Subject: Trial leg for our own staff

Hello,

We are developing a low-cost above-knee prosthetic leg for people who cannot buy one today. Before any amputee tries it, our own staff, who have two sound legs, must walk on it. We need a hand-built test leg for the right side, worn by kneeling into it with the knee bent. We expect to order about ten a year. It must be cheap, and we want workshops near the users to be able to copy parts of it from hardware-shop goods.

The wearer weighs up to 80 kg. His hip is 870 mm above the floor, and 400 mm from where the axes of thigh and bent shin cross. The leg's knee must be at least 370 mm up, or the gait teaches us nothing. It must bend about a moving centre, as the production leg's knee will. Please keep the leg under 1.8 kg and the foot within 260 × 80 mm.

The knee must not fold under weight, from heel strike to push-off. In the swing it must straighten by itself, even with the thigh 20° forward. For standing, the wearer must be able to lock it by hand, and the lock must hold 40 Nm. He should be able to sit, with 90° between thigh and shank. The ankle is rigid for walking, but must give at least 25° for squatting when he wants it.

Staff differ in build, so the shank must be shortened on the spot, and the foot set by at least 5° of tilt and 10° of turn each way.

Use is supervised walking indoors and in dry, dusty yards. Endurance proof to ISO 10328 comes with the production leg.

Our workshop mills, turns, welds and works wood. Suppliers nearby print, mould, cast, cut sheet, sew, plate and anodise.

Regards,
Trials team

## Design

**What the leg has to carry**

The wearer is 800 N. The worst moment comes at push-off, with that force under the toe, 107 mm ahead of the tube. It puts 800 N × 109 mm = 87 Nm on the lower knee axle. At heel strike the question is stability: the line from heel to hip must pass in front of the knee's centre.

**Where the wearer's own knee goes**

The obvious place for the knee rest is above the mechanical knee. With the hip at 870 mm and 400 mm of thigh, the shin's axis is at 470 mm. Taking off 55 mm of holder, 3 mm of bracket and 41.5 mm of knee housing leaves the upper axle at about 370 mm. The knee's centre is then near 353 mm, below the 370 mm asked.

So the holder hangs 72 mm behind the knee. The centre then stands 411 mm up with the leg straight. This costs sitting angle and toe clearance, as the check shows.

The holder takes the outline of a DN 110 × 87° drain bend, which a field workshop can buy and saw. A bought bend lacks the floor and the bracket seat, so ours is printed in PA12 with both built in. The weight doesn't rest on that 3.2 mm wall alone. A 16 mm wide keel of 7075 lies flush in the floor under the knee pad, and its prong reaches through the wall and under the top of the knee housing. A 3 mm steel bracket clamps the same housing from above. A 25 mm webbing strap holds the thigh in the holder. I estimate 100 MPa in the keel, still to be tested.

**A moving centre from two axles**

A single hinge has a fixed centre, so it is out. A four-bar knee moves its centre but needs four pivots. Two axles 35 mm apart, with teeth that roll on each other, need only two. The centre is where the teeth meet, and it moves about 13 mm rearward over the full bend. The teeth are module 3.5, ten to the circle, of which each core has three.

The two forked cores are machined from 7075, and the link between them from 6061. White PA12 shells cover them and carry no body weight.

**Staying straight under weight**

At the stop the thigh leans 20° forward of the tube's line. The line from mid-heel to hip then passes 10 mm in front of the centre, and 800 N × 10 mm = 8 Nm holds the knee straight. On the toe it is 79 Nm. The sole and the heel block therefore end at mid-heel. With a sole 17 mm longer the line from its end would pass only 0.5 mm in front, and on a tube cut 50 mm shorter 6 mm behind: 800 N × 6 mm = 4.8 Nm would fold the knee, against the assist's 1.73 Nm.

Each end of the link lands on a pad of phenolic laminate about 18 mm from its axle. That gives 87 Nm / 18 mm = 4.8 kN on some 130 mm², or 37 MPa. The pads are faced to thickness, which sets the stop without adjusting screws.

The axle sees about 4.1 kN. Half of it acts 7.7 mm inside the middle of each cheek: 2.05 kN × 7.7 mm on a 10 mm shaft is about 160 MPa, easy for 42CrMo4. The bushes carry 2.05 kN on 10 × 8 mm, 26 MPa, so they are bought steel-backed ones.

**Swing and standing lock**

With the thigh 20° forward the straight shank hangs 40° from vertical. About 0.94 kg at 250 mm then asks 1.5 Nm. A compression spring pushes a piston against a roller on the link: 275 N × 12.6 mm = 3.5 Nm on the link. The link turns half as far as the knee, so the knee gets half of that, 1.73 Nm. A hydraulic unit would control the swing better, but it doesn't suit a cheap leg.

The same gearing doubles the load on the lock: 2 × 40 Nm at 20 mm is 4 kN. A 10 mm steel rod rises in front of the link's tail and takes this on a 5° wedge face. The angle is shallow enough for friction to hold it. A tie screw ends the rise, so the wedge can't jam itself in. The handle parks in a notch of an L-shaped slot.

**Tube and alignment**

A 30 × 2 mm aluminium tube and a 40 × 1 mm one have nearly the same section modulus, 1,155 and 1,165 mm³. The wider one has 30 % less metal, so I take it: 87 Nm / 1,165 mm³ = 75 MPa. It is bonded to the ankle plug. At the top it is slit and clamped, so it comes off for sawing to length.

Below, the plug ends in a ball of 17 mm radius. One M10 bolt draws it into its seat through a domed washer of 28 mm radius. At 35 kN and a friction of 0.1, the two surfaces hold 35 kN × 0.1 × 45 mm = 157 Nm, against about 85 Nm at push-off. One bolt so sets tilt and turn together.

**A foot that rolls and an ankle that can be freed**

Separate toe and heel hinges would need pins and springs. One 3 mm polypropylene sole does both jobs, bending 11° at the toe and 4° at the heel until the wooden blocks meet their stops. At push-off a tongue on the toe block bears under the foot's nose, so the sole isn't the part that stops the bend.

The ankle pivots on an 8 mm pin inside the maple foot. A half-round shaft 73.5 mm behind it holds a hook. Toe load on it is 800 N × 62.5 / 73.5 = 680 N. A quarter turn of a lever lets the hook pass. A sprung button must be pressed first, and an arc under the hook bars the shaft from closing at full squat.

**Making ten a year**

No tool pays at this number. Most metal parts are milled or turned from bar, the covers and holder are printed, flat parts are laser-cut, and the foot is routed from maple with a pine ankle block. Bushes, pins, dowels, rivets and screws are bought. There are no motors, so no cables or hoses.

**Assembly and refitting**

The lower knee goes together first, then link and upper knee. The assist spring and its seat screw enter from below. The tube with its plug follows, then ankle, foot, sole and finally the holder. For trimming, the tube clamp is slackened and the tube pulled off; after a long cut its slit is sawn deeper. The foot bolt is reached through the sole.

**Check against the brief**

- 80 kg wearer: to be tested. The axles and the tube hold by the sums above, but the cores, the printed holder and the endurance are unproven, so this is a leg for supervised trials only.
- Hip height: met, 868 mm with the knee straight. The tube can be shortened; a taller wearer needs a new one.
- Knee height and moving centre: met, 411 mm at full length. A tube cut by more than 41 mm brings the knee below 370 mm.
- Mass: the parts add up to about 1.6 kg, over my first allowance of 1.4 kg but under 1.8 kg. To be weighed.
- Foot: met, about 229 × 68 mm, as the wooden heel stands out 11 mm behind the sole.
- Knee stable under weight: met from heel to toe with the foot untilted. From the heel's end the line passes 10 mm in front, and 4 mm on a tube cut 50 mm shorter. Missed on that shorter tube with the foot tilted 7° toe-down, which takes about 5 mm: 800 N × 1 mm = 0.8 Nm would then fold the knee, with only the assist's 1.73 Nm against it, so after each cut or tilt the first steps must be taken with both hands on a rail. That doesn't cure it: before release the sole and heel block must end further forward, by a length still to be worked out. The sole, only 218 mm long, supports him less to the rear.
- Straightening in the swing: 1.73 Nm against 1.5 Nm, to be tested. Friction in the piston, roller and bushes isn't in that sum and may use up the 0.23 Nm between them; it has to be worked out, and the spring made stronger if it does. The spring's fatigue margin is small, roughly a tenth.
- Lock at 40 Nm: to be tested.
- Sitting at 90°: missed. The holder meets the shank with the thigh only 72° from the tube's line, which also prevents a full squat. A higher holder would bend further, but costs knee height and stability at the heel. Trials team: may the wearer sit with his foot 18° forward instead?
- Ankle: 30° when freed, met. Rigid when locked: to be tested, since at heel strike it bears on a 3 mm rubber pad with 800 N × 106.5 / 67 = 1.3 kN, and the pad gives a little. If the ankle rocks, the pad must be of a harder material.
- Alignment: met, 7° of tilt and 15° of turn each way.
- Cheap: not costed. The many milled parts are the likely burden.
- Local copying: met in part. Tube, wood and sole are simple to copy; the knee's cores need a milling machine.
- Dust: to be tested, as no joint is sealed.

One more price of the holder's place: at 30° of bend the toe is about 898 mm from a hip that stands 868 mm high. The wearer must lift his hip or wear a raised shoe on the other foot. A caught toe means a fall, so each leg must be handed over with a raised sole for that foot, of firm EVA foam glued under his shoe and still at least 40 mm thick when he stands on it: 870 + 40 − 898 = 12 mm of clearance. This raised sole isn't in the model yet. With the leg's foot tilted 7° toe-down the toe is about 912 mm from the hip and would catch by 2 mm, so the thickness must be set anew for that tilt. It tilts his pelvis in standing, and is to be tried first between parallel bars.

**Sitting, before release**

The model that follows has no holder that lets the wearer sit at 90°. If his foot may not stand 18° forward, the holder's place has to be worked out again, against knee height and the line at the heel. The leg isn't released until the trials team has answered.

design.py (build123d, millimetres) builds the pieces and their assembly, and ends with product, the parts list, where each made piece names the folder of its shop programs. Its other words: bodies: what moves as one, the first standing still; joins: how the copies of a body hold; joints: a tree, each at 0 in the pose drawn; after: joints that move first; holds_by: the pair that keeps a setting, or hand, or load; lifted: off the floor for this move; stops: copies that meet at the end of a range; couples: gears, screws, belts and cables; followers: pushed along until they touch; springs: their two ends; order: each copy with the way it comes from, and how far; show: about six seconds of the product at work; stands: false if it is held, hung or bolted down; mounted: what a wall, door or bench holds; planet: wheels on a carrier; in_place: wound, tied or threaded where it sits; limbs: a latch, tab or flap that bends as part of its piece; carries: the load of its use; yearly: how many are made in a year; spec: the ratings, loads, sizes and flows of such a product; turn: leaves its place by turning; drives: what moves each axis. Part 1 of 3:

FILE: design.py
"""Low-cost above-knee prosthesis, hand-built test model for a right leg.

A drain-pipe holder for the wearer's bent knee, a geared two-axle knee, a tube and a wooden foot on a sprung sole.
x runs from toe to heel, +y is the outer (lateral) side. The leg is passive: the wearer's hip is its only drive.
"""
from math import acos, asin, atan, cos, degrees, hypot, pi, radians, sin, sqrt, tan

from build123d import *


# ---- Pose
FLEXION, FULL_FLEXION = 50, 92  # knee angle from its stop: as worn, and where the shank's buffer meets the holder, with the thigh 72 degrees from the pylon's line
STANCE_LEAN = 30  # the holder hangs behind the knee, so at the stop the upper shell leans forward until the line from hip to heel's end passes in front of the knee's centre
TOE_OUT = 8
AXLE_HEIGHT = 394  # lower knee axle above the top of the sole
THIGH_L = 400  # the wearer's hip above the holder's origin

# ---- Holder: half of a DN 110 x 87 degree socket bend (EN 1401). Origin where its two axes cross, z up the thigh
PIPE_R, PIPE_WALL = 55, 3.2
BEND_R, BEND_ANGLE = 42, 87
BEND_TOP = BEND_R * tan(radians(BEND_ANGLE / 2))
SOCKET_R, SOCKET_BORE_R, SOCKET_Z = 58.5, 55.2, 50
BEAD_R, BEAD_Z0, BEAD_Z1, BEAD_FILLET = 63.5, 88, 102, 1.5
LIP_R, RIM_Z = 59.5, 107
TROUGH_L, TROUGH_DROP, CUT_R = 100, 2, 10
TROUGH_HOLES = [(20, -20, 4), (21, -6, 2.5), (78, -10, 3)]  # along the trough, below its axis, diameter
HOLDER_X, HOLDER_Z, HOLDER_TILT = 72, 36, 10  # place behind the upper knee axle
BOSS_W, BOSS_T, BOSS_H, BOSS_FILLET = 34, 6, 46, 7  # flat seat for the bracket
DOUBLER_R, DOUBLER_SIDE = 49.3, [(-22, -22), (0, 22), (38, 0), (10, -22)]  # the wall is thicker inside, round the corners of the cut
PAD_T, PAD_ANGLE = 5, 80  # foam lining
THIGH_PAD_Z0, THIGH_PAD_Z1, SHIN_PAD_X0, SHIN_PAD_X1 = 54, 88, 56, 97
KNEE_PAD_AT, KNEE_PAD_ANGLE = 28, 32  # its middle lies this far down the floor's curve

# ---- Holder plate, placed about the upper knee axle: a keel on edge, flush in a flat floor inside the bend. Its prong reaches through the wall and under the upper core's top
KEEL_W, KEEL_R, KEEL_TOP, KEEL_END, KEEL_FILLET, KEEL_PLAY = 16, 93, 94, 82, 6.2, 0.2  # its radius and its end's angle are about the bend's axis
KNEE_FLOOR_AT, KNEE_FLOOR_R, KNEE_FLOOR_W = (143, 80), 109, 40
PRONG_TIP, PRONG_ROOT, PRONG_HOLE_AT, PRONG_HOLE_D = (-13, 26.5), (50, 12.5), (34, 24.5), 8  # its lower edge, and a hole that lightens it
KEEL_SCREW_ANGLE, KEEL_SCREW_D, KEEL_SCREW_L, HOLDER_SCREW_L = 70, 4, 10, 28

# ---- Webbing. Angles count from the front of the holder, positive toward the outer side
WEB_T = 2
BAND_Z0, BAND_Z1, BAND_ANGLE = 50, 87, 80
STRAP_Z0, STRAP_Z1 = 62, 87
STRAP_BACK = 22  # the loop behind the thigh lies this far behind the socket's axis
STRAP_START, STRAP_END = 45, 90  # it is sewn to the band from its start on; its tail comes round the front and over that end
TAPE_W, HOOK_T, LOOP_T, TAPE_START, HOOK_END = 20, 2, 1.5, -30, 43  # hook tape on the band, loop tape under the tail
RIVET_D, RIVET_GRIP, RIVET_HEAD_D, RIVET_HEAD_H, RIVET_HOLE = 4, 6, 7, 2.4, 4.1
RIVET_SEAT_R, RIVET_SEAT_D = 55.4, 8
BAND_RIVETS = [(0, 57), (-71, 52), (71, 52)]  # angle, height
WIDE_RIVET = (-43, 63)
SMALL_WASHER, WIDE_WASHER = (4.3, 12, 1), (5.3, 20, 1.2)  # bore, outside, thickness

# ---- Knee. Each half has its origin on its axle; their gear teeth roll on each other, so the knee's centre moves as it bends
MODULE, TEETH, PRESSURE_ANGLE = 3.5, 10, 25  # stub involute teeth with fully rounded roots
CENTRES = MODULE * TEETH
TIP_R, TOOTH_STEP = CENTRES / 2 + 0.8 * MODULE, 360 / TEETH
CORE_BACKLASH, SHELL_BACKLASH = 0.2, 1  # the metal cores' teeth drive; those of the shells only cover them
LINK_LEAN = 37  # the link leans forward by this at the stop
LOWER_FIRST_TOOTH, SHELL_TEETH, CORE_TEETH = 18, 4, 3  # counted from the rear, upward; the cores lack the rearmost
UPPER_FIRST_TOOTH = 2 * LINK_LEAN - STANCE_LEAN - LOWER_FIRST_TOOTH - TOOTH_STEP / 2
SHELL_R, SHELL_PLAY, LINK_PLAY = 25, 0.2, 0.6
LIP_OUT, LIP_SHIFT, LIP_H = 1, 3, 3  # low bead along the front rims
UPPER_TOP = 40
UPPER_BACK = [(21, UPPER_TOP), (16, 12)]
UPPER_RIM = [(-27, -11), (-10, -18)]
FRONT_SLOT_Z, FRONT_SLOT_L, FRONT_SLOT_W = -5, 9, 2
SLEEVE_Z, SLEEVE_TOP, SLEEVE_EDGE = -68, -20.5, 0.8  # the lower shell's mouth, and the top of its rear wall
LOWER_BACK = [(0, -56), (10, -37), (14.5, -27), (18, -11)]
LOWER_RIM = [(-27, -1.5), (-18.5, 7.5)]
AXLE_D, AXLE_PLAY, AXLE_HEAD_D, AXLE_HEAD_H, AXLE_HEAD_RIM = 10, 0.03, 12, 3, 0.6
AXLE_L, AXLE_THREAD, AXLE_THREAD_L, AXLE_WASHER = 2 * SHELL_R - 0.1, 5, 11, (5.3, 15, 1.2)
AXLE_FLATS, AXLE_FLATS_L = 8, 5.6  # they key it in the shell against the screw's torque
KNEE_BUSH_OD, KNEE_BUSH_L, KNEE_BUSH_FLANGE, BUSH_T = 12, 9, 18, 1  # steel-backed, ISO 3547
LINK_R, LINK_W, EYE_R, LINK_HOLE_X, LINK_HOLE_D = 20, 24, 10, -2, 18
SHELL_SCREW_D, SHELL_SCREW_L, SHELL_THREAD_L = 3, 10, 11  # the thread's end is measured from the head
CORE_SCREW_X, CORE_SCREW_Z, SLEEVE_SCREW_Z = 11, 35, -54

# ---- The forked cores inside the shells carry the wearer
CORE_R, CORE_W, FORK_W, FORK_R = 22.4, 38.4, 26.4, 5.2
CORE_TOP, CORE_T, CORE_BACK, CORE_HOLE_AT, CORE_HOLE_D = 41.5, 8, 17, (0, 19), 18
FACET_R, FACET_Z = 19.4, 30.5  # flats at the upper core's top, square to the shell's two front screws
CEILING_R, CEILING_FILLET = 6.2, 1.5  # corners of the room for the prong
FLOOR_Z, FLOOR_T, PYLON_TOP, SKIRT_Z, HOLLOW_X = -26.5, 4, -58, -79, -3.5  # the lower core's floor, its shoulder on the tube, and its hollows
NECK_W, NECK_Z, REAR_HOLE_AT, REAR_HOLE_D = 30, -50, (13.2, 5.7), 6  # the neck is flat on both sides down to the shell's screws
RECESS_X, RECESS_W, RECESS_TOP = -1.5, 17, -8  # each flat runs on up its cheek as a recess, between two ribs

# ---- Extension stop: each end of the link lands on a ledge in its core, on a pad of fabric laminate that is faced to thickness
STOP_Z, STOP_PAD_T, LEDGE_X, LEDGE_T, NOTCH_R = 4, 3, 15, 12, 3.2

# ---- Flexion stop: rubber on the lower core's neck meets the holder over its keel, through a notch in the shell
KNEE_BUFFER_T, KNEE_BUFFER_ANGLE, KNEE_BUFFER_Z0, KNEE_BUFFER_Z1, BUFFER_NOTCH_W, BUFFER_NOTCH_Z = 5, 20, -49, -31, 20, -56

PISTON_AT, PISTON_D, PISTON_L, PISTON_T, PISTON_BORE, SLIDE_PLAY = (7, -5.5), 15, 26, 2, 13.3, 0.06
ROLLER_REACH, ROLLER_ANGLE, ROLLER_D, ROLLER_PIN_D, ROLLER_PRESS, ROLLER_PLAY, ROLLER_FLOAT = 16, -38, 10, 6, 0.03, 0.05, 0.3  # its centre about the lower axle, at the stop
ASSIST_OD, ASSIST_WIRE, ASSIST_COILS, ASSIST_FREE = 13, 2.6, 18.5, 80.8  # music wire, guided and greased in piston and seat screw
SEAT_SCREW_D, SEAT_PITCH, SEAT_SCREW_L, SEAT_THREAD_L = 16, 1, 23, 17  # screwed in last, it tensions the spring, whose load keeps it set
SEAT_FLOOR_T, SEAT_EDGE, SEAT_SLOT_W, SEAT_SLOT_H = 3, 0.7, 2, 2  # it is a cup round the spring's lower end, set flush with the spigot's end

# ---- Knee lock, in the outer half: a sprung rod rises in front of the link's tail and holds the link on its stop
TAIL_Y, TAIL_R, TAIL_END, TAIL_FILLET, WEDGE_X, WEDGE_ANGLE = 2.5, 25.5, -25, 2.2, 6.7, 5  # the wedge's x at the top of the risen rod
ROD_AT, ROD_D, ROD_L, ROD_PARKED_Z, ROD_TRAVEL, ROD_GUIDE_Z, ROD_SEAT_Z, ROD_SEAT_D = (3.5, 7.8), 10, 30, -26, 10.5, -59, -76, 8
TIE_D, TIE_L, TIE_THREAD_L, ROD_TAKE_UP = 3, 40, 10, 2.5  # the tie screw's head ends the rise, so that the wedge can't run in under load; turning it sets the play
HANDLE_BELOW, HANDLE_TURN, PARK_NOTCH, SLOT_W, WINDOW_W = 15, 30, 1.5, 5.4, 6.6
HANDLE_THREAD, HANDLE_THREAD_L, HANDLE_NECK_D, HANDLE_NECK_L, HANDLE_GRIP_D, HANDLE_GRIP_L = 4, 6.5, 5, 14.5, 10, 12
RELIEF_D, RELIEF_L = 3, 1.5  # run-out of the handle's thread
LOCK_OD, LOCK_WIRE, LOCK_COILS, LOCK_FREE = 7.4, 0.6, 14, 44

# ---- Bracket, placed about the upper knee axle. As the upper adapter it turns on a stud, which clamps the core's top between it and the prong; a screw in its slot clamps it too
BRACKET_T, BRACKET_BEND_R = 3, 5
BRACKET_W, BRACKET_H, BRACKET_FRONT, BRACKET_BACK, BRACKET_CORNER = 60, 54, -21, 22, 7
BRACKET_ROWS, BRACKET_HOLE_Y, BRACKET_HOLE_D, BRACKET_SLOT_L = (62, 83), 20, 5.5, 10
SWIVEL, SWIVEL_SCREW_X, SWIVEL_SLOT_W = 10, -14, 6.5
CLAMP_D, CLAMP_WASHER, STUD_Z, STUD_L = 6, (6.4, 12, 1.6), 23.5, 40

# ---- Pylon: on a spigot at each end, against a shoulder. It is bonded below; above it is slit and clamped, so that it can be turned, or taken off and trimmed
PYLON_D, PYLON_WALL, COLLAR_TOP = 40, 1, 87.5  # as strong in bending as the usual 30 x 2 tube
SPIGOT_D, SPIGOT_L, SPIGOT_BORE, SPIGOT_CHAMFER = PYLON_D - 2 * PYLON_WALL - 0.2, 30, 35, 0.6
PLUG_FLANGE_T, PLUG_FILLET, COLLAR_EDGE, PLUG_BORE, PLUG_FLOOR_Z, PLUG_TAPER_Z0, PLUG_TAPER_Z1 = 1.5, 2.5, 1.6, 27, 68, 90, 104  # its wall is thick under the tube's end, and tapers
PINCH_ANGLE, PINCH_H, PINCH_PLAY, PINCH_SLIT, TUBE_SLIT_W, TUBE_SLIT_L = 130, 10, 0.06, 2, 3, 22  # the tube clamp lies in the lower shell's mouth, its lugs to the rear and outer side
LUG_W, LUG_R, LUG_FILLET, PINCH_SCREW_R, PINCH_SCREW_D, PINCH_SCREW_L, PINCH_SEAT_D, LUG_NOTCH_W = 16, 29.5, 2.2, 25, 5, 16, 9, 27
PYLON_Z0 = COLLAR_TOP + PLUG_FLANGE_T
PYLON_L = AXLE_HEIGHT + PYLON_TOP - PYLON_Z0

# ---- Lower adapter: the ball end of the pylon, drawn into its seat with 35 kN by the foot bolt
BALL_Z, BALL_R, BALL_FLAT_R, ALIGN_TILT, ALIGN_TURN = 68.5, 17, 6.5, 7, 15
DOME_R, DOME_D, DOME_BORE, DOME_SPIGOT_D, DOME_SPIGOT_L, SPIGOT_PLAY = 28, 26, 17, 19, 2.5, 0.1
CUP_D, CUP_BORE, CUP_LAND, CUP_Z = 23, 10.5, 0.5, 34.5
FOOT_BOLT_D, FOOT_BOLT_L = 10, 40  # it has a locking patch and stays in: half a turn back, the spring washer still keeps the foot where it is pushed
SPRING_WASHER = (11, 16, 2.5)  # DIN 7980: bore, outside, thickness

# ---- Foot. Origin on the pylon's axis, on top of the sole
FOOT_W, FOOT_H, CHEEK_T = 50, 53, 9  # the outer layer is a cover for the ankle
NOSE_X, NOSE_Z, INSTEP_X, ARCH_X, NOTCH_Z = -86, 36, -58, 39, 18
ARCH_RAMP_L, ARCH_RAMP_H = 15, 1  # the sole bends along these ramps, not round an edge
CHIN, TONGUE_W, TONGUE_LAP, TONGUE_PLAY, TONGUE_LIFT = 4, 26, 11, 0.4, 3.5  # at push-off the toe's tongue bears under the nose's bevel
HEEL_TOP_X, HEEL_X = 62, 73
TOP_HOLES, TOP_HOLE_D, TOP_HOLE_L = [(-50, 12), (50, -9)], 2.5, 6
ANKLE_BLOCK_L, ANKLE_BLOCK_H, ANKLE_BLOCK_BORE, ANKLE_SCREW_X, ANKLE_SCREW_D, ANKLE_THREAD_L = 78, 19, 42, 30.5, 3, 7
ANKLE_BLOCK_Z = FOOT_H + 1  # clear of the foot: the knuckle carries the load
TOE_TIP, TOE_TOP, TOE_BACK, TOE_CHIN_X = (-156, 18), (-96, 30), (-90, 11), -154
HEEL_BLOCK_X0, HEEL_BLOCK_X1, HEEL_BLOCK_H = 44, 62, 13.5
SOLE_T, SOLE_TOE_X, SOLE_TOE_R, SOLE_TOE_ANGLE, SOLE_HEEL_X, SOLE_HEEL_R, SOLE_HEEL_ANGLE = 3, -107, 165, 17, 41, 62, 36
SOLE_INNER, SOLE_OUTER = [(-160, -30), (-40, -35), (62, -30)], [(-160, 23), (-40, 33), (62, 29)]  # its long edges, x and y; they end at mid-heel, so that the line to the hip stays in front of the knee's centre
SOLE_CORNER, SOLE_HOLE_AT, SOLE_HOLE_D = 3, (-3, -30), 3
TOE_BEND, HEEL_BEND = 11, 4  # of the sole's chord from the arch, until the blocks meet; its tip turns half as much again
SOLE_SCREW_X, SOLE_SCREW_YS, BLOCK_SCREW_Y, TOE_SCREW_ANGLES, HEEL_SCREW_ANGLE = 20, (-15, 3), 12, (3, 9), 11
KEY_HOLE_D = 24  # reaches the foot bolt
CHEEK_SCREWS, CHEEK_DOWELS, DOWEL_D, DOWEL_L = [(-77, 29), (32, 10), (55, 44)], [(-29, 11), (54, 28.5)], 10, 30  # the dowels carry the cheek's load
BUFFER_L, BUFFER_W, BUFFER_T, BUFFER_Y, HEEL_BUFFER_X = 12, 24, 3, -3, 56  # rubber under the knuckle and over the heel block

# ---- Ankle hinge, its return spring and its quarter-turn lock, inside the foot
PIVOT_X, PIVOT_Z, PIVOT_D, PIVOT_L, PIVOT_SEAT_D, PIVOT_SEAT_PLAY, SQUAT = -44.5, 33, 8, 45, 18, 0.05, 30
BUSH_OD, BUSH_L, BUSH_FLANGE = 10, 10, 15
POCKET_W, POCKET_X, POCKET_FRONT, POCKET_Z, ROOF_Z, POCKET_R, ROOF_R = 32, 37, -69, 21.2, 43, 5.5, 4
PANEL_AT, PANEL_L, PANEL_H, PANEL_DEPTH = (-9, 35), 42, 25, 5  # both walls of the pocket are thinned between pivot and lock
POCKET_STEP_X, POCKET_STEP_L, ROOF_X = -51, 6, -56  # the floor rises to a ledge for the spring's front leg
KNUCKLE_W, KNUCKLE_X, KNUCKLE_TOP, KNUCKLE_WEB_Z, KNUCKLE_EYE_R, KNUCKLE_FILLET, KNUCKLE_CORNER = 29.6, 35, 58, 45, 9, 4.2, 6
KNUCKLE_LEG_X, KNUCKLE_PLAY, THROAT_L, HOOK_TIP_X, KNUCKLE_TAIL_T, KNUCKLE_HOLE_AT, KNUCKLE_HOLE_D = 17.5, 0.2, 25, 28, 10, (-26.5, 34.5), 8
GUARD_T, GUARD_Z, GUARD_PLAY = 4.6, -1.5, 0.7  # an arc from the hook down into the sole bars the lock shaft from the full squat until the ankle is straight
COIL_WIRE, COIL_R, COIL_TURNS, COIL_PITCH, COIL_LEG, COIL_PRELOAD = 2, 6, 4, 2.2, 18, 18  # torsion spring; its preload in degrees
COIL_SLOT_W, COIL_SLOT_X = 11.6, -36
LATCH_X, LATCH_Z, LATCH_D, LATCH_NECK_D, LATCH_PLAY, LATCH_SEAT, LATCH_FLOAT = 29, 39, 12, 8, 0.3, 5, 0.5
LATCH_FLAT_L, LATCH_LEAD, LATCH_KEY_Y, LATCH_THREAD, LATCH_THREAD_L = 31, 0.5, 2.9, 3, 9
LEVER_T, LEVER_HUB_R, LEVER_W, LEVER_L, LEVER_TAB, LEVER_GAP = 2, 8, 8, 26, 10, 0.6  # locked, the lever trails toward the heel; it is lifted to open
CATCH_R, CATCH_D, CATCH_PLAY, CATCH_GRIP, CATCH_DOME, CATCH_TRAVEL = 15, 8, 0.2, 1.5, 1, 2.6  # a sprung button stands in a hole of the locked lever, and must be pressed first
CATCH_FLANGE_D, CATCH_FLANGE_T, CATCH_BORE, CATCH_SEAT_D, CATCH_SEAT_L = 10.5, 1.5, 11, 6.5, 8
CATCH_OD, CATCH_WIRE, CATCH_COILS, CATCH_FREE = 6, 0.5, 5, 16
PIN_D, PIN_L = 4, 12

# ---- Countersunk wood screws: diameter, length
HEEL_SCREW, FOOT_SCREW = (3, 12), (3.5, 20)
SCREW_SINK, PILOT_SPARE = 0.2, 0.5
PILOT, CLEAR = {3: 2.1, 3.5: 2.5}, {3: 3.2, 3.5: 3.7}

# ---- Fits and edges
PRESS, SLIP = 0.2, 0.2  # holes in wood are this much under a pin that they grip; others this much over one that slips in
EDGE, SMALL_EDGE = 0.5, 0.3  # chamfers of shaft ends and bores
M3_CLEAR, M3_HEAD, M4_CLEAR, M4_HEAD, M5_CLEAR, M6_CLEAR = 3.4, 6.72, 4.5, 8.96, 5.5, 6.6  # clearance holes, and countersinks to ISO 10642


# ---- Places
def polar(r, angle, about=(0, 0)):
    return (about[0] + r * cos(radians(angle)), about[1] + r * sin(radians(angle)))


def radial(angle, r, z):
    """Looks outward from the z axis, at an angle from the front toward the outer side."""
    out = Vector(-cos(radians(angle)), sin(radians(angle)), 0)
    return Plane(out * r + Vector(0, 0, z), (0, 0, 1), out)


def facing(origin, way):
    return Plane(origin, z_dir=way)


def under_sole(x, r, angle, y):
    """Looks down from the sole's underside, at an angle along one of its upturned ends."""
    out = Vector(sin(radians(angle)), 0, -cos(radians(angle)))
    return Plane(Vector(x, y, r) + out * (r + SOLE_T), (0, 1, 0), out)


def on_bend(r, angle):
    """A place in the holder's bend, at an angle from its top, in x and z about the upper knee axle."""
    return polar(r, 180 - HOLDER_TILT + angle, BEND_AT)


def roller_at(turn):
    """The assist's roller about the lower axle, with the link turned from its stop."""
    return polar(ROLLER_REACH, ROLLER_ANGLE - turn)


def knee_frames(flexion):
    """Where the link and the upper half stand, with the knee bent from its stop."""
    link = LOWER * Rot(0, flexion / 2 - LINK_LEAN, 0)
    return link, link * Pos(0, 0, CENTRES) * Rot(0, LINK_LEAN + flexion / 2 - STANCE_LEAN, 0)


FOOT = Pos(0, 0, SOLE_T) * Rot(0, 0, -TOE_OUT)
PYLON = Pos(0, 0, SOLE_T)
LOWER = PYLON * Pos(0, 0, AXLE_HEIGHT)
LINK, UPPER = knee_frames(FLEXION)
HOLDER_ON_UPPER = Pos(HOLDER_X, 0, HOLDER_Z) * Rot(0, HOLDER_TILT, 0)
HOLDER = UPPER * HOLDER_ON_UPPER
TROUGH = Rot(0, 90 - BEND_ANGLE, 0)  # x along the holder's trough
BOSS = Plane((BRACKET_BACK, 0, sum(BRACKET_ROWS) / 2), (0, 0, 1), (1, 0, 0))  # on the back of the bracket
BEND_AT = tuple((HOLDER_ON_UPPER * Pos(BEND_R, 0, BEND_TOP)).position)[::2]
KNEE_PAD = Pos(KNEE_FLOOR_AT[0], 0, KNEE_FLOOR_AT[1]) * Rot(90, 0, KNEE_PAD_AT)
HOOK_R, TAIL_WRAP_R = SOCKET_R + WEB_T, SOCKET_R + WEB_T + HOOK_T + LOOP_T
TAPE_Z0 = (STRAP_Z0 + STRAP_Z1 - TAPE_W) / 2
CORE_Z, LEDGE_Z = CORE_TOP - CORE_T, STOP_Z + STOP_PAD_T
BODY_Z, SPIGOT_Z = FLOOR_Z - FLOOR_T, PYLON_TOP - SPIGOT_L
SPRING_SEAT_Z = SPIGOT_Z + SEAT_FLOOR_T
CHEEK_Y = FOOT_W / 2 - CHEEK_T
PISTON_TOP = roller_at(FLEXION / 2)[1] - ROLLER_D / 2
ROLLER_ON_LINK, ROLLER_L = roller_at(LINK_LEAN), FORK_W / 2 + TAIL_Y - 2 * ROLLER_FLOAT
ASSIST_FITTED = PISTON_TOP - PISTON_T - SPRING_SEAT_Z
LOCK_FITTED, TIE_Z = ROD_PARKED_Z - ROD_L - ROD_SEAT_Z, SKIRT_Z - ROD_TRAVEL
BALL_END_Z = BALL_Z - sqrt(BALL_R**2 - BALL_FLAT_R**2)
HANDLE_Z = ROD_PARKED_Z - HANDLE_BELOW
HANDLE_SEAT, HANDLE_SEAT_D = ROD_D / 2 - 1, HANDLE_NECK_D + 1  # spot face on the lock rod
WEDGE = Plane(Pos(WEDGE_X - ROD_AT[0], 0, 0) * Rot(0, 90 - WEDGE_ANGLE, 0))  # the flat on the lock rod
WINDOW_Y = ROD_AT[1] + ROD_D / 5  # floor of the handle's window in the lower core
PINCH = Rot(0, 0, 180 - PINCH_ANGLE)  # x along the slits of tube and clamp
LATCH_Y0, LATCH_SHOULDER_Y, LEVER_Y = -CHEEK_Y - LATCH_SEAT, CHEEK_Y + LATCH_SEAT, FOOT_W / 2 + LEVER_GAP
LATCH_L = LEVER_Y + LEVER_T - 0.2 - LATCH_Y0
HOOK_Z, GUARD_Y = PIVOT_Z - KNUCKLE_EYE_R, KNUCKLE_W / 2 - GUARD_T
COIL_Y, COIL_Z = COIL_TURNS * COIL_PITCH / 2, PIVOT_Z - COIL_R  # where the spring's legs lie
PIVOT_SEAT_L = (PIVOT_L - POCKET_W) / 2
CATCH_X, CATCH_L, CATCH_FITTED = LATCH_X + CATCH_R, LEVER_Y + CATCH_GRIP - CHEEK_Y - CATCH_TRAVEL, CATCH_SEAT_L + CATCH_TRAVEL

FACET_ANGLE = degrees(acos(CORE_SCREW_X / SHELL_R))
CORE_SCREWS = [p for side in (-1, 1) for p in (
    radial(side * FACET_ANGLE, SHELL_R - SCREW_SINK, CORE_SCREW_Z),
    facing((CORE_SCREW_X, side * (SHELL_R - SCREW_SINK), CORE_SCREW_Z), (0, side, 0)))]
SLEEVE_SCREWS = [radial(side * 90, SHELL_R - SCREW_SINK, SLEEVE_SCREW_Z) for side in (-1, 1)]
CLAMP_HOLES = [facing((x, 0, CORE_TOP), (0, 0, 1)) for x in (0, SWIVEL_SCREW_X)]
SOLE_SCREWS = [facing((i * SOLE_SCREW_X, y, -SOLE_T), (0, 0, -1)) for i in (-1, 1) for y in SOLE_SCREW_YS]
TOE_SCREWS = [under_sole(SOLE_TOE_X, SOLE_TOE_R, -a, j * BLOCK_SCREW_Y) for a in TOE_SCREW_ANGLES for j in (-1, 1)]
HEEL_SCREWS = [under_sole(SOLE_HEEL_X, SOLE_HEEL_R, HEEL_SCREW_ANGLE, j * BLOCK_SCREW_Y) for j in (-1, 1)]
COVER_SCREWS = [facing((x, FOOT_W / 2, z), (0, 1, 0)) for x, z in CHEEK_SCREWS]
DOWELS = [facing((x, FOOT_W / 2, z), (0, 1, 0)) for x, z in CHEEK_DOWELS]
FOOT_TOP_HOLES = [facing((x, y, FOOT_H), (0, 0, 1)) for x, y in TOP_HOLES]
ANKLE_SCREWS = [facing((i * ANKLE_SCREW_X, 0, ANKLE_BLOCK_Z + ANKLE_BLOCK_H), (0, 0, 1)) for i in (-1, 1)]
HOLDER_SCREWS = [facing((KNEE_FLOOR_AT[0] - KNEE_FLOOR_R - HOLDER_SCREW_L, 0, z), (-1, 0, 0)) for z in BRACKET_ROWS]
KEEL_SCREW = Plane(Pos(BEND_AT[0], 0, BEND_AT[1]) * Rot(0, HOLDER_TILT - 90 - KEEL_SCREW_ANGLE, 0)).offset(BEND_R + PIPE_R - SCREW_SINK)
PINCH_SCREW = facing((PINCH_SCREW_R, LUG_W / 2, PINCH_H / 2), (0, 1, 0))
RIVET_SEATS = [radial(a, RIVET_SEAT_R, z) for a, z in (*BAND_RIVETS, WIDE_RIVET)]
COIL_LEG_HOLE = facing((COIL_SLOT_X, COIL_Y, COIL_Z), (-1, 0, 0))
CATCH = facing((CATCH_X, CHEEK_Y, LATCH_Z), (0, 1, 0))
LEVER_STOPS = [(LATCH_X - (LEVER_W + PIN_D) / 2, LATCH_Z - CATCH_R), (LATCH_X - LEVER_TAB, LATCH_Z - (LEVER_W + PIN_D) / 2)]
UP, DOWN = (Align.CENTER, Align.CENTER, Align.MIN), (Align.CENTER, Align.CENTER, Align.MAX)


# ---- Features that several pieces share
def bore(planes, d, depth):
    """Holes that go into the piece from the given planes."""
    with Locations(*planes):
        Cylinder(d / 2, depth, align=DOWN, mode=Mode.SUBTRACT)


def lead_in(planes, d, edge=EDGE):
    """Chamfers the mouths of bores."""
    with Locations(*planes):
        Cone(d / 2, d / 2 + edge, edge, align=DOWN, mode=Mode.SUBTRACT)


def seat(planes, d, depth, edge=EDGE):
    """Bores with a lead-in, for what is pressed or slid into them."""
    bore(planes, d, depth)
    lead_in(planes, d, edge)


def screw_holes(planes, screw, depth):
    """Countersunk clearance holes for wood screws."""
    with Locations(*planes):
        CounterSinkHole(CLEAR[screw[0]] / 2, screw[0], depth, 90)


def m3_holes(planes, depth):
    """Countersunk clearance holes for M3."""
    with Locations(*planes):
        CounterSinkHole(M3_CLEAR / 2, M3_HEAD / 2, depth, 90)


def pilot_holes(planes, screw):
    bore(planes, PILOT[screw[0]], screw[1] + PILOT_SPARE)


def corners(sketch, *points):
    return [sketch.vertices().sort_by_distance((*p, 0))[0] for p in points]


def outline(*points):
    with BuildSketch() as shape:
        with BuildLine():
            Polyline(*points, close=True)
        make_face()
    return shape.sketch


def side_view(sketch, y0, y1, mode=Mode.ADD):
    """Extrudes an outline drawn in x and z from y0 to y1."""
    extrude(Plane.XZ.offset(-y0) * sketch, y1 - y0, dir=(0, 1, 0), mode=mode)


def turned(*points):
    """Revolves an outline of (radius, z) points about z."""
    revolve(Plane.XZ * outline(*points), Axis.Z)


def d_section(r, back):
    """Round in front and square behind."""
    with BuildSketch() as shape:
        with BuildLine():
            ThreePointArc((0, r), (-r, 0), (0, -r))
            Polyline((0, -r), (back, -r), (back, r), (0, r))
        make_face()
    return shape.sketch


def tooth_flank(angle, side, backlash):
    """The bottom of the gap beside a tooth, then base, middle and tip of its involute flank."""
    base = CENTRES / 2 * cos(radians(PRESSURE_ANGLE))
    roll = lambda r: tan(acos(base / r)) - acos(base / r)
    half = lambda r: degrees(pi / 2 / TEETH - backlash / 2 / CENTRES + roll(CENTRES / 2) - roll(r))
    gap = radians(TOOTH_STEP / 2 - half(base))
    return [polar(base * (1 - sin(gap)) / cos(gap), angle + side * TOOTH_STEP / 2), *[polar(r, angle + side * half(r)) for r in (base, (base + TIP_R) / 2, TIP_R)]]


def gear_sector(first, step, count, backlash, *body):
    """A row of teeth, and the outline that leads from the gap after the last one back to the gap before the first."""
    way = 1 if step > 0 else -1
    teeth = [[tooth_flank(first + k * step, side, backlash) for side in (-way, way)] for k in range(count)]
    with BuildSketch() as gear:
        with BuildLine():
            for near, far in teeth:
                ThreePointArc(*near[1:])
                Line(near[3], far[3])
                ThreePointArc(*far[1:])
            for (_, far), (near, _) in zip(teeth, teeth[1:]):
                ThreePointArc(far[1], far[0], near[1])
            for flank, turn in ((teeth[0][0], 90 * way), (teeth[-1][1], -90 * way)):
                TangentArc(flank[0], flank[1], tangent=Vector(flank[0]).rotate(Axis.Z, turn))
            Polyline(teeth[-1][1][0], *body, teeth[0][0][0])
        make_face()
    return gear.sketch


def run_out(tooth, side, x):
    """Where the line ends that leaves the gap beside a core's end tooth along its tangent."""
    x0, z0 = tooth_flank(tooth, side, CORE_BACKLASH)[0]
    return (x, z0 - (x - x0) * x0 / z0)


def rim_bead(rim, way):
    """The bead that runs out along the front rim of a knee shell."""
    with BuildPart() as bead:
        with Locations((-LIP_SHIFT, 0, 0)):
            Cylinder(SHELL_R + LIP_OUT - LIP_SHIFT, 2 * SHELL_R)
        side_view(outline(*rim, *[(x, z + way * LIP_H) for x, z in rim[::-1]]), -SHELL_R, SHELL_R, Mode.INTERSECT)
    return bead.part


# ---- Thigh
def keel_room(play=0):
    """The keel's outer edge with its prong, and all that lies behind it."""
    front, tip, back = BEND_AT[0] - KEEL_R, on_bend(KEEL_R, KEEL_END), KNEE_FLOOR_AT[0]
    with BuildSketch() as side:
        with BuildLine():
            Polyline(tip, (back, tip[1]), (back, KEEL_TOP + play), (front, KEEL_TOP + play), (front, BEND_AT[1]))
            TangentArc((front, BEND_AT[1]), tip, tangent=(0, -1))
        make_face()
        add(outline((PRONG_TIP[0], CORE_Z + play), *[(x, z - play) for x, z in (PRONG_TIP, PRONG_ROOT)], (PRONG_ROOT[0], CORE_Z + play)))
        fillet(corners(side, (front, CORE_Z), PRONG_ROOT), KEEL_FILLET)
    return side.sketch


def keel_outline():
    with BuildSketch() as side:
        add(keel_room())
        split(bisect_by=Plane.YZ.offset(on_bend(KEEL_R, KEEL_END)[0]), keep=Keep.BOTTOM)
        with Locations(KNEE_FLOOR_AT):
            Circle(KNEE_FLOOR_R, mode=Mode.SUBTRACT)
    return side.sketch


def keel_threads():
    """As (plane, diameter, depth): for the holder's two studs, the swivel stud and the screw at the keel's end."""
    return [*[(facing((BEND_AT[0] - KEEL_R, 0, z), (-1, 0, 0)), CLAMP_D, 10) for z in BRACKET_ROWS], (Plane.XY.offset(CORE_Z), CLAMP_D, 12),
            (KEEL_SCREW.offset(KEEL_R - BEND_R - PIPE_R + SCREW_SINK), KEEL_SCREW_D, 8)]


def make_holder_plate():
    """Takes the wearer's weight straight to the upper core. It is bonded along its length, and two studs squeeze the holder's boss between it and the bracket."""
    with BuildPart() as plate:
        side_view(keel_outline(), -KEEL_W / 2, KEEL_W / 2)
        bore([facing((PRONG_HOLE_AT[0], KEEL_W / 2, PRONG_HOLE_AT[1]), (0, 1, 0))], PRONG_HOLE_D, KEEL_W)
        for plane, d, depth in keel_threads():
            bore([plane.offset(1)], d, depth + 1)
    return plate.part


def make_holder():
    inner, spare = PIPE_R - PIPE_WALL, 5
    with BuildSketch(Plane.XY.offset(BEND_TOP)) as pipe:
        Circle(PIPE_R)
        Circle(inner, mode=Mode.SUBTRACT)
        split(bisect_by=Plane.YZ.offset(spare), keep=Keep.BOTTOM)
    with BuildSketch() as socket:
        groove_r, groove_z0, groove_z1 = BEAD_R - PIPE_WALL, BEAD_Z0 + PIPE_WALL, BEAD_Z1 - PIPE_WALL
        with BuildLine():
            Polyline((SOCKET_R, SOCKET_Z), (SOCKET_R, BEAD_Z0), (BEAD_R, BEAD_Z0), (BEAD_R, BEAD_Z1), (LIP_R, BEAD_Z1), (LIP_R, RIM_Z), (SOCKET_BORE_R + 1, RIM_Z),
                     (SOCKET_BORE_R, groove_z1), (groove_r, groove_z1), (groove_r, groove_z0), (SOCKET_BORE_R, groove_z0), (SOCKET_BORE_R, SOCKET_Z))
            for r0, r1 in ((PIPE_R, SOCKET_R), (inner, SOCKET_BORE_R)):  # the pipe swells smoothly into the socket
                middle = ((r0 + r1) / 2, (BEND_TOP + SOCKET_Z) / 2)
                TangentArc((r0, BEND_TOP), middle, tangent=(0, 1))
                TangentArc((r1, SOCKET_Z), middle, tangent=(0, -1))
            Line((inner, BEND_TOP), (PIPE_R, BEND_TOP))
        make_face()
        fillet(corners(socket, (BEAD_R, BEAD_Z0), (BEAD_R, BEAD_Z1), (LIP_R, RIM_Z)), BEAD_FILLET)
    with BuildSketch(Plane.XY.offset(BEND_TOP)) as inside:
        Circle(inner + 1)
        split(bisect_by=Plane.YZ.offset(spare), keep=Keep.BOTTOM)
    with BuildSketch(Plane.XY.offset(BEND_TOP)) as band:
        Circle(inner + 1)
        Circle(DOUBLER_R, mode=Mode.SUBTRACT)
        split(bisect_by=Plane.YZ.offset(spare), keep=Keep.BOTTOM)
    with BuildSketch() as under_floor:
        add(outline((0, KEEL_TOP), (0, -KEEL_TOP), (KNEE_FLOOR_AT[0], -KEEL_TOP), (KNEE_FLOOR_AT[0], KEEL_TOP)))
        with Locations(KNEE_FLOOR_AT):
            Circle(KNEE_FLOOR_R, mode=Mode.SUBTRACT)
    with BuildSketch() as opening:
        slope = BEND_ANGLE - 90
        add(outline((0, -TROUGH_DROP), polar(2 * TROUGH_L, slope, (0, -TROUGH_DROP)), (2 * TROUGH_L, 2 * RIM_Z), (0, 2 * RIM_Z)))
        fillet(corners(opening, (0, 0)), CUT_R)
    from_knee = HOLDER_ON_UPPER.inverse()
    bend_axis = Axis((BEND_R, 0, BEND_TOP), (0, -1, 0))
    with BuildPart() as doubler:
        revolve(band.sketch, bend_axis, BEND_ANGLE)
        side_view(outline(*DOUBLER_SIDE), -2 * PIPE_R, 2 * PIPE_R, Mode.INTERSECT)
    with BuildPart() as floor:
        revolve(inside.sketch, bend_axis, BEND_ANGLE)
        extrude(inside.sketch.rotate(bend_axis, BEND_ANGLE), SHIN_PAD_X0 - BEND_TOP, dir=Plane(TROUGH).x_dir)
        turned((0, BEND_TOP), (inner + 1, BEND_TOP), (SOCKET_BORE_R + 1, SOCKET_Z - 2), (SOCKET_BORE_R + 1, BEAD_Z0), (0, BEAD_Z0))
        extrude(from_knee * (Plane.XZ * under_floor.sketch), KNEE_FLOOR_W / 2, both=True, mode=Mode.INTERSECT)
    with BuildPart() as holder:
        revolve(pipe.sketch, bend_axis, BEND_ANGLE)
        extrude(pipe.sketch.rotate(bend_axis, BEND_ANGLE), TROUGH_L - BEND_TOP, dir=Plane(TROUGH).x_dir)
        revolve(Plane.XZ * socket.sketch, Axis.Z)
        add(doubler.part)
        add(floor.part)
        side_view(opening.sketch, -2 * PIPE_R, 2 * PIPE_R, Mode.SUBTRACT)
        with BuildSketch(Plane(from_knee * BOSS.location)):
            RectangleRounded(BOSS_H, BOSS_W, BOSS_FILLET)
        extrude(amount=BOSS_T)
        extrude(from_knee * (Plane.XZ * keel_room(KEEL_PLAY)), KEEL_W / 2 + KEEL_PLAY, both=True, mode=Mode.SUBTRACT)
        bore([from_knee * p.location for p in HOLDER_SCREWS], M6_CLEAR, HOLDER_SCREW_L)
        with Locations(from_knee * KEEL_SCREW.location):
            CounterSinkHole(M4_CLEAR / 2, M4_HEAD / 2, KEEL_SCREW_L, 90)
        for x, z, d in TROUGH_HOLES:
            with Locations(TROUGH * Pos(x, 0, z) * Rot(90, 0, 0)):
                Hole(d / 2)
        bore([p.offset(RIVET_GRIP) for p in RIVET_SEATS], RIVET_HOLE, RIVET_GRIP)
        bore(RIVET_SEATS, RIVET_SEAT_D, PIPE_WALL / 2)
    return holder.part


def curved_sheet(r, t, start, end, z0, z1):
    """A sheet of inner radius r between two angles from the front."""
    with BuildPart() as sheet:
        revolve(Rot(0, 0, 180 - end) * (Plane.XZ * outline((r, z0), (r + t, z0), (r + t, z1), (r, z1))), Axis.Z, end - start)
    return sheet.part


def make_thigh_pad():
    return curved_sheet(SOCKET_BORE_R - PAD_T, PAD_T, -PAD_ANGLE, PAD_ANGLE, THIGH_PAD_Z0, THIGH_PAD_Z1)


def make_shin_pad():
    return curved_sheet(PIPE_R - PIPE_WALL - PAD_T, PAD_T, -PAD_ANGLE, PAD_ANGLE, SHIN_PAD_X0, SHIN_PAD_X1)


def make_knee_pad():
    return curved_sheet(KNEE_FLOOR_R - PAD_T, PAD_T, -KNEE_PAD_ANGLE, KNEE_PAD_ANGLE, -KNEE_FLOOR_W / 2, KNEE_FLOOR_W / 2)


def make_anchor_band():
    with BuildPart() as band:
        with Locations(*[radial(a, SOCKET_R - WEB_T, z) for a, z in BAND_RIVETS[1:]]):  # tabs under the end washers
            Cylinder(SMALL_WASHER[1] / 2, 3 * WEB_T, align=UP)
        add(curved_sheet(SOCKET_R, WEB_T, -BAND_ANGLE, BAND_ANGLE, 0, BAND_Z1), mode=Mode.INTERSECT)
        add(curved_sheet(SOCKET_R, WEB_T, -BAND_ANGLE, BAND_ANGLE, BAND_Z0, BAND_Z1))
        bore([p.offset(2 * RIVET_GRIP) for p in RIVET_SEATS], RIVET_HOLE, 2 * RIVET_GRIP)
    return band.part


def strap_turns():
    """The arcs that the strap follows, joined by straights: centre, inner radius, and from and to as angles from the front."""
    back = (STRAP_BACK, (HOOK_R - TAIL_WRAP_R) / 2)
    return [((0, 0), HOOK_R, STRAP_START, 90), (back, (HOOK_R + TAIL_WRAP_R) / 2, 90, 270), ((0, 0), TAIL_WRAP_R, 270, 360 + STRAP_END)]


def make_strap():
    turns = strap_turns()
    with BuildPart() as strap:
        with BuildSketch(Plane.XY.offset(STRAP_Z0)):
            with BuildLine():
                inner, outer = [[ThreePointArc(*[polar(r + t, 180 - a, c) for a in (a0, (a0 + a1) / 2, a1)]) for c, r, a0, a1 in turns] for t in (0, WEB_T)]
                for arcs in (inner, outer):
                    for a, b in zip(arcs, arcs[1:]):
                        Line(a @ 1, b @ 0)
                Line(inner[0] @ 0, outer[0] @ 0)
                Line(inner[-1] @ 1, outer[-1] @ 1)
            make_face()
        extrude(amount=STRAP_Z1 - STRAP_Z0, dir=(0, 0, 1))
    return strap.part


def swivel_slot():
    reach = SWIVEL - degrees((SWIVEL_SLOT_W - CLAMP_D) / 2 / -SWIVEL_SCREW_X)
    with BuildSketch() as slot:
        with BuildLine(mode=Mode.PRIVATE) as path:
            CenterArc((0, 0), -SWIVEL_SCREW_X, 180 - reach, 2 * reach)
        SlotArc(path.wire(), SWIVEL_SLOT_W)
    return slot.sketch


def bend_holes():
    """The rows beside the bracket's bend, as (plane, diameter): the stud or the lower screw between two spare holes."""
    row = [(-BRACKET_HOLE_Y, BRACKET_HOLE_D), (0, M6_CLEAR), (BRACKET_HOLE_Y, BRACKET_HOLE_D)]
    return [hole for y, d in row for hole in ((facing((0, y, CORE_TOP), (0, 0, -1)), d), (facing((BRACKET_BACK, y, BRACKET_ROWS[0]), (1, 0, 0)), d))]


def upper_row():
    """The bracket's upper screw between two spare slots, in y and z."""
    with BuildSketch() as holes:
        with Locations((0, BRACKET_ROWS[1])):
            Circle(M6_CLEAR / 2)
            with GridLocations(2 * BRACKET_HOLE_Y, 0, 2, 1):
                SlotOverall(BRACKET_SLOT_L, BRACKET_HOLE_D, rotation=90)
    return holes.sketch


def make_bracket():
    z0, z1, face = CORE_TOP, CORE_TOP + BRACKET_H, BRACKET_BACK - BRACKET_T
    with BuildSketch() as side:
        add(outline((BRACKET_FRONT, z0), (BRACKET_BACK, z0), (BRACKET_BACK, z1), (face, z1), (face, z0 + BRACKET_T), (BRACKET_FRONT, z0 + BRACKET_T)))
        fillet(corners(side, (face, z0 + BRACKET_T)), BRACKET_BEND_R)
        fillet(corners(side, (BRACKET_BACK, z0)), BRACKET_BEND_R + BRACKET_T)
    with BuildPart() as bracket:
        side_view(side.sketch, -BRACKET_W / 2, BRACKET_W / 2)
        fillet(bracket.edges().filter_by(Axis.X).group_by(Axis.Z)[-1] + bracket.edges().filter_by(Axis.Z).group_by(Axis.X)[0], BRACKET_CORNER)
        extrude(Plane.YZ.offset(face) * upper_row(), BRACKET_T, dir=(1, 0, 0), mode=Mode.SUBTRACT)
        extrude(Plane.XY.offset(z0) * swivel_slot(), BRACKET_T, dir=(0, 0, 1), mode=Mode.SUBTRACT)
        for plane, d in bend_holes():
            bore([plane], d, BRACKET_T)
    return bracket.part


# ---- Knee
def core_plan(back, play=0, facets=False):
    """A core from above: round in front, with a flat on each side; the upper one is square behind."""
    with BuildSketch() as plan:
        Circle(CORE_R + play)
        if back:
            add(d_section(CORE_R + play, back), mode=Mode.REPLACE)
        Rectangle(8 * CORE_R, CORE_W + 2 * play, mode=Mode.INTERSECT)
        if facets:
            for side in (-1, 1):
                split(bisect_by=radial(side * FACET_ANGLE, FACET_R + play, 0), keep=Keep.BOTTOM)
    return plan.sketch

def fork_room(front, r=FORK_R):
    """The room between a core's cheeks from above, open behind."""
    with BuildSketch() as room:
        with Locations((front, 0)):
            RectangleRounded(CORE_R + FORK_W / 2 - front, FORK_W, r, align=(Align.MIN, Align.CENTER))
    return room.sketch


def fork_window():
    """The upper core's window between ledge and top, in y and z."""
    with BuildSketch() as window:
        with Locations((0, CORE_Z)):
            RectangleRounded(FORK_W, CORE_Z - LEDGE_Z - LEDGE_T, FORK_R, align=(Align.CENTER, Align.MAX))
    return window.sketch


def make_stop_pad():
    with BuildPart() as pad:
        with BuildSketch():
            Circle(CORE_R - LINK_PLAY)
            Rectangle(4 * CORE_R, FORK_W - 2 * LINK_PLAY, mode=Mode.INTERSECT)
            split(bisect_by=Plane.YZ.offset(-LEDGE_X), keep=Keep.BOTTOM)
        extrude(amount=STOP_PAD_T)
    return pad.part


def axle_holes():
    """A shell's holes for its axle: round on the inner side, with two flats on the outer."""
    bore([facing((0, -SHELL_R, 0), (0, -1, 0))], AXLE_D + SLIP, SHELL_R)
    with BuildSketch(Plane.XZ) as keyed:
        Circle(AXLE_D / 2 + SLIP)
        Rectangle(2 * AXLE_D, AXLE_FLATS + SLIP, mode=Mode.INTERSECT)
    extrude(keyed.sketch, -SHELL_R, mode=Mode.SUBTRACT)


def make_upper_shell():
    front_tooth = tooth_flank(UPPER_FIRST_TOOTH - (SHELL_TEETH - 1) * TOOTH_STEP, -1, SHELL_BACKLASH)
    rear_tooth = tooth_flank(UPPER_FIRST_TOOTH, 1, SHELL_BACKLASH)
    side = gear_sector(UPPER_FIRST_TOOTH, -TOOTH_STEP, SHELL_TEETH, SHELL_BACKLASH, (0, 0)) + outline(
        (UPPER_RIM[0][0], UPPER_TOP), *UPPER_RIM, front_tooth[3], (0, 0), rear_tooth[2], *UPPER_BACK[::-1])
    with BuildPart() as shell:
        extrude(d_section(SHELL_R, SHELL_R), UPPER_TOP, both=True)
        side_view(side, -2 * SHELL_R, 2 * SHELL_R, Mode.INTERSECT)
        add(rim_bead(UPPER_RIM, 1))
        extrude(core_plan(2 * SHELL_R, SHELL_PLAY), FACET_Z + SHELL_PLAY, both=True, mode=Mode.SUBTRACT)
        extrude(core_plan(2 * SHELL_R, SHELL_PLAY, facets=True), UPPER_TOP, both=True, mode=Mode.SUBTRACT)
        bore([Plane.XY.offset(FACET_Z)], 2 * (CORE_R + SHELL_PLAY), FACET_Z - AXLE_D)  # thins the side walls
        with BuildSketch(Plane.YZ):
            with Locations((0, FRONT_SLOT_Z)):
                SlotOverall(FRONT_SLOT_L, FRONT_SLOT_W)
        extrude(amount=-2 * SHELL_R, mode=Mode.SUBTRACT)
        axle_holes()
        m3_holes(CORE_SCREWS, SHELL_SCREW_L)
    return shell.part


def upper_core_side():
    first, x = UPPER_FIRST_TOOTH - TOOTH_STEP, CORE_R + 1
    front, rear = run_out(first - (CORE_TEETH - 1) * TOOTH_STEP, -1, -x), run_out(first, 1, CORE_BACK)
    return gear_sector(first, -TOOTH_STEP, CORE_TEETH, CORE_BACKLASH, front, (-x, CORE_TOP), (CORE_BACK, CORE_TOP), rear)


def make_upper_core():
    with BuildPart() as prong_room:
        extrude(fork_room(-LEDGE_X, CEILING_R), CORE_Z)
        fillet(prong_room.faces().sort_by(Axis.Z)[-1].edges(), CEILING_FILLET)
    with BuildPart() as core:
        extrude(core_plan(TIP_R), FACET_Z, both=True)
        extrude(core_plan(TIP_R, facets=True), CORE_TOP, both=True)
        side_view(upper_core_side(), -CORE_W, CORE_W, Mode.INTERSECT)
        extrude(Plane.XY.offset(LEDGE_Z) * fork_room(-2 * CORE_R), CENTRES, dir=(0, 0, -1), mode=Mode.SUBTRACT)
        add(prong_room.part, mode=Mode.SUBTRACT)
        extrude(Plane.YZ * fork_window(), 2 * CORE_R, both=True, mode=Mode.SUBTRACT)
        seat([facing((0, j * CORE_W / 2, 0), (0, j, 0)) for j in (-1, 1)], AXLE_D, CORE_W)
        bore([facing((CORE_HOLE_AT[0], CORE_W / 2, CORE_HOLE_AT[1]), (0, 1, 0))], CORE_HOLE_D, CORE_W)
        bore(CLAMP_HOLES[:1], CLAMP_D + SLIP, CORE_T)
        bore(CLAMP_HOLES[1:], CLAMP_D, CORE_T)
        bore(CORE_SCREWS, SHELL_SCREW_D, SHELL_THREAD_L)
    return core.part


def lower_core_side():
    first, x = LOWER_FIRST_TOOTH + TOOTH_STEP, CORE_R + 1
    front, rear = run_out(first + (CORE_TEETH - 1) * TOOTH_STEP, 1, -x), run_out(first, -1, x)
    return gear_sector(first, TOOTH_STEP, CORE_TEETH, CORE_BACKLASH, front, (-x, BODY_Z), (x, BODY_Z), rear)


def lower_core_hollow():
    with BuildSketch() as hollow:
        Circle(SPIGOT_BORE / 2 - EDGE)
        split(bisect_by=Plane.YZ.offset(HOLLOW_X), keep=Keep.BOTTOM)
        fillet(hollow.vertices().group_by(Axis.X)[-1], FORK_R)
    return hollow.sketch


def cheek_recess():
    """Lightens each cheek of the lower core below the axle, in x and z."""
    with BuildSketch() as recess:
        with Locations((RECESS_X, RECESS_TOP)):
            RectangleRounded(RECESS_W, RECESS_TOP - BODY_Z + FORK_R, FORK_R, align=(Align.CENTER, Align.MAX))
    return recess.sketch


def handle_window():
    """The lower core's L-shaped window for the lock handle, in x and z."""
    r, low, high = WINDOW_W / 2, HANDLE_Z - PARK_NOTCH, HANDLE_Z + ROD_TRAVEL + ROD_TAKE_UP
    front, back, park = ROD_AT[0] - r, ROD_AT[0] + r, ROD_AT[0] + (NECK_W / 2 - ROD_AT[1]) * tan(radians(HANDLE_TURN)) + r
    with BuildSketch() as window:
        add(outline((front, low - r), (park, low - r), (park, HANDLE_Z + r), (back, HANDLE_Z + r), (back, high + r), (front, high + r)))
        fillet([v for v in window.vertices() if (v.X, v.Y) != (back, HANDLE_Z + r)], HANDLE_NECK_D / 2 + SMALL_EDGE)
    return window.sketch


def make_lower_core():
    r, bore_r = SPIGOT_D / 2, SPIGOT_BORE / 2
    with BuildPart() as core:
        extrude(core_plan(0), -BODY_Z, both=True)
        side_view(lower_core_side(), -CORE_W, CORE_W, Mode.INTERSECT)
        turned((0, BODY_Z), (PYLON_D / 2, BODY_Z), (PYLON_D / 2, PYLON_TOP), (r, PYLON_TOP), (r, SPIGOT_Z + SPIGOT_CHAMFER), (r - SPIGOT_CHAMFER, SPIGOT_Z),
               (bore_r, SPIGOT_Z), (bore_r, SKIRT_Z), (0, SKIRT_Z))
        extrude(Plane.XY.offset(-LEDGE_Z) * fork_room(-2 * CORE_R), CENTRES, dir=(0, 0, 1), mode=Mode.SUBTRACT)
        extrude(Plane.XY.offset(FLOOR_Z) * fork_room(-LEDGE_X), CENTRES, dir=(0, 0, 1), mode=Mode.SUBTRACT)
        extrude(Plane.XY.offset(BODY_Z) * lower_core_hollow(), BODY_Z - SKIRT_Z, dir=(0, 0, -1), mode=Mode.SUBTRACT)
        seat([facing((0, j * CORE_W / 2, 0), (0, j, 0)) for j in (-1, 1)], AXLE_D, CORE_W)
        with Locations(*[(0, j * (NECK_W + PYLON_D) / 2, NECK_Z) for j in (-1, 1)]):
            Box(PYLON_D, PYLON_D, BODY_Z - NECK_Z, align=UP, mode=Mode.SUBTRACT)
        for y in (-CORE_W / 2, NECK_W / 2):
            side_view(cheek_recess(), y, y + (CORE_W - NECK_W) / 2, Mode.SUBTRACT)
        piston, rod = [[facing((*at, FLOOR_Z), (0, 0, 1))] for at in (PISTON_AT, ROD_AT)]
        bore(piston, PISTON_D, FLOOR_Z - SKIRT_Z)
        bore([facing((*PISTON_AT, SKIRT_Z), (0, 0, -1))], SEAT_SCREW_D, SEAT_THREAD_L)
        for d, z in ((ROD_D, ROD_GUIDE_Z), (ROD_SEAT_D, ROD_SEAT_Z), (M3_CLEAR, SKIRT_Z)):
            bore(rod, d, FLOOR_Z - z)
        bore([facing((*REAR_HOLE_AT, SKIRT_Z), (0, 0, -1))], REAR_HOLE_D, BODY_Z - SKIRT_Z)
        side_view(handle_window(), WINDOW_Y, CORE_W, Mode.SUBTRACT)
        bore(SLEEVE_SCREWS, SHELL_SCREW_D, SHELL_THREAD_L)
    return core.part


def make_lower_shell():
    rear_tooth = tooth_flank(LOWER_FIRST_TOOTH, -1, SHELL_BACKLASH)
    side = gear_sector(LOWER_FIRST_TOOTH, TOOTH_STEP, SHELL_TEETH, SHELL_BACKLASH, *LOWER_RIM[::-1], (LOWER_RIM[0][0], SLEEVE_Z), (0, SLEEVE_Z), (0, 0))
    side += outline((0, 0), *LOWER_BACK, rear_tooth[3], polar(CENTRES / 4, LOWER_FIRST_TOOTH))
    with BuildPart() as kneecap:  # room for the link as it leans forward
        with Locations(Rot(0, -LINK_LEAN, 0)):
            Cylinder(LINK_R + LINK_PLAY, CENTRES, align=UP)
        Box(8 * SHELL_R, CORE_W, 8 * SHELL_R, mode=Mode.INTERSECT)
    with BuildPart() as shell:
        extrude(d_section(SHELL_R, SHELL_R), -SLEEVE_Z, both=True)
        side_view(side, -2 * SHELL_R, 2 * SHELL_R, Mode.INTERSECT)
        with Locations((0, 0, SLEEVE_Z)):
            Cylinder(SHELL_R, SLEEVE_TOP - SLEEVE_Z, align=UP)
        chamfer(shell.faces().sort_by(Axis.Z)[0].edges(), SLEEVE_EDGE)
        add(rim_bead(LOWER_RIM, -1))
        add(kneecap.part, mode=Mode.SUBTRACT)
        extrude(core_plan(0, SHELL_PLAY), -SLEEVE_Z, both=True, mode=Mode.SUBTRACT)
        extrude(Plane.XY.offset(SLEEVE_TOP) * core_plan(2 * SHELL_R, SHELL_PLAY), 2 * SHELL_R, dir=(0, 0, 1), mode=Mode.SUBTRACT)
        bore([Plane.XY.offset(-AXLE_D)], 2 * (CORE_R + SHELL_PLAY), -SLEEVE_Z)
        with Locations(*[p.offset(-1) for p in SLEEVE_SCREWS]):  # bosses on the core's neck
            Cylinder(SLEEVE_SCREW_Z - PYLON_TOP - SHELL_PLAY, SHELL_R - SCREW_SINK - 1 - PYLON_D / 2, align=DOWN)
        with BuildSketch(Plane.YZ):  # notches for the buffer and for the clamp's lugs
            with Locations((0, SLEEVE_TOP)):
                SlotOverall(2 * (SLEEVE_TOP - BUFFER_NOTCH_Z), BUFFER_NOTCH_W, rotation=90)
        extrude(amount=SHELL_R, mode=Mode.SUBTRACT)
        with BuildSketch(radial(PINCH_ANGLE, 0, SLEEVE_Z)):
            RectangleRounded(2 * (PYLON_TOP - SLEEVE_Z + SHELL_PLAY), LUG_NOTCH_W, LUG_FILLET)
        extrude(amount=SHELL_R, mode=Mode.SUBTRACT)
        axle_holes()
        low, sag = HANDLE_Z - PARK_NOTCH, (SLOT_W - HANDLE_NECK_D) / 2  # the handle's slot: up to lock; down, sideways and into a notch to park
        for turn, top in ((0, HANDLE_Z + ROD_TRAVEL + ROD_TAKE_UP), (HANDLE_TURN, HANDLE_Z - sag)):
            with BuildSketch(Plane((*ROD_AT, (low + top) / 2), (0, 0, 1), polar(1, 90 - turn))):
                SlotCenterToCenter(top - low, SLOT_W)
            extrude(amount=SHELL_R, mode=Mode.SUBTRACT)
        with BuildSketch(Plane((*ROD_AT, low))):
            add(outline((0, 0), polar(2 * SHELL_R, 90 - HANDLE_TURN), (0, 2 * SHELL_R)))
        extrude(amount=SLOT_W / 2, both=True, mode=Mode.SUBTRACT)
        m3_holes(SLEEVE_SCREWS, SHELL_SCREW_L)
    return shell.part


def link_side(outer):
    """The link from the side, with the tail on its outer half that the lock holds and that carries the assist's roller."""
    def on_stop(x, z):  # a place about the lower axle with the knee straight, as the link sees it
        return tuple(Vector(x, z).rotate(Axis.Z, -LINK_LEAN))[:2]

    def on_upper_stop(x, z):
        return tuple(Vector(0, CENTRES) + Vector(x, z).rotate(Axis.Z, STANCE_LEAN - LINK_LEAN))[:2]

    eye_x, front = -sqrt(EYE_R**2 - STOP_Z**2), -LINK_R - 1
    ends = [place((front - z * sin(radians(lean))) / cos(radians(lean)), z) for place, z, lean in ((on_stop, -STOP_Z, LINK_LEAN), (on_upper_stop, STOP_Z, LINK_LEAN - STANCE_LEAN))]
    notches = [on_stop(eye_x, -STOP_Z), on_upper_stop(eye_x, STOP_Z)]
    with BuildSketch() as side:
        with Locations((0, 0), (0, CENTRES)):
            Circle(EYE_R)
        add(outline((EYE_R, 0), (EYE_R, CENTRES), notches[1], *ends[::-1], notches[0]))
        fillet(corners(side, *notches), NOTCH_R)
        if outer:
            wedge = lambda z: (WEDGE_X + (ROD_PARKED_Z + ROD_TRAVEL - z) * tan(radians(WEDGE_ANGLE)), z)
            tip = wedge(-TAIL_R)
            for _ in range(4):
                tip = wedge(-sqrt(TAIL_R**2 - tip[0] ** 2))
            with BuildLine():
                Polyline(on_stop(*polar(TAIL_R, TAIL_END)), (EYE_R, CENTRES), (0, 0), on_stop(0, -EYE_R), on_stop(*wedge(-EYE_R)), on_stop(*tip))
                RadiusArc(on_stop(*tip), on_stop(*polar(TAIL_R, TAIL_END)), -TAIL_R)  # the rod rides on this arc while the knee is bent
            make_face()
            fillet(corners(side, on_stop(*wedge(-EYE_R))), TAIL_FILLET)
    return side.sketch
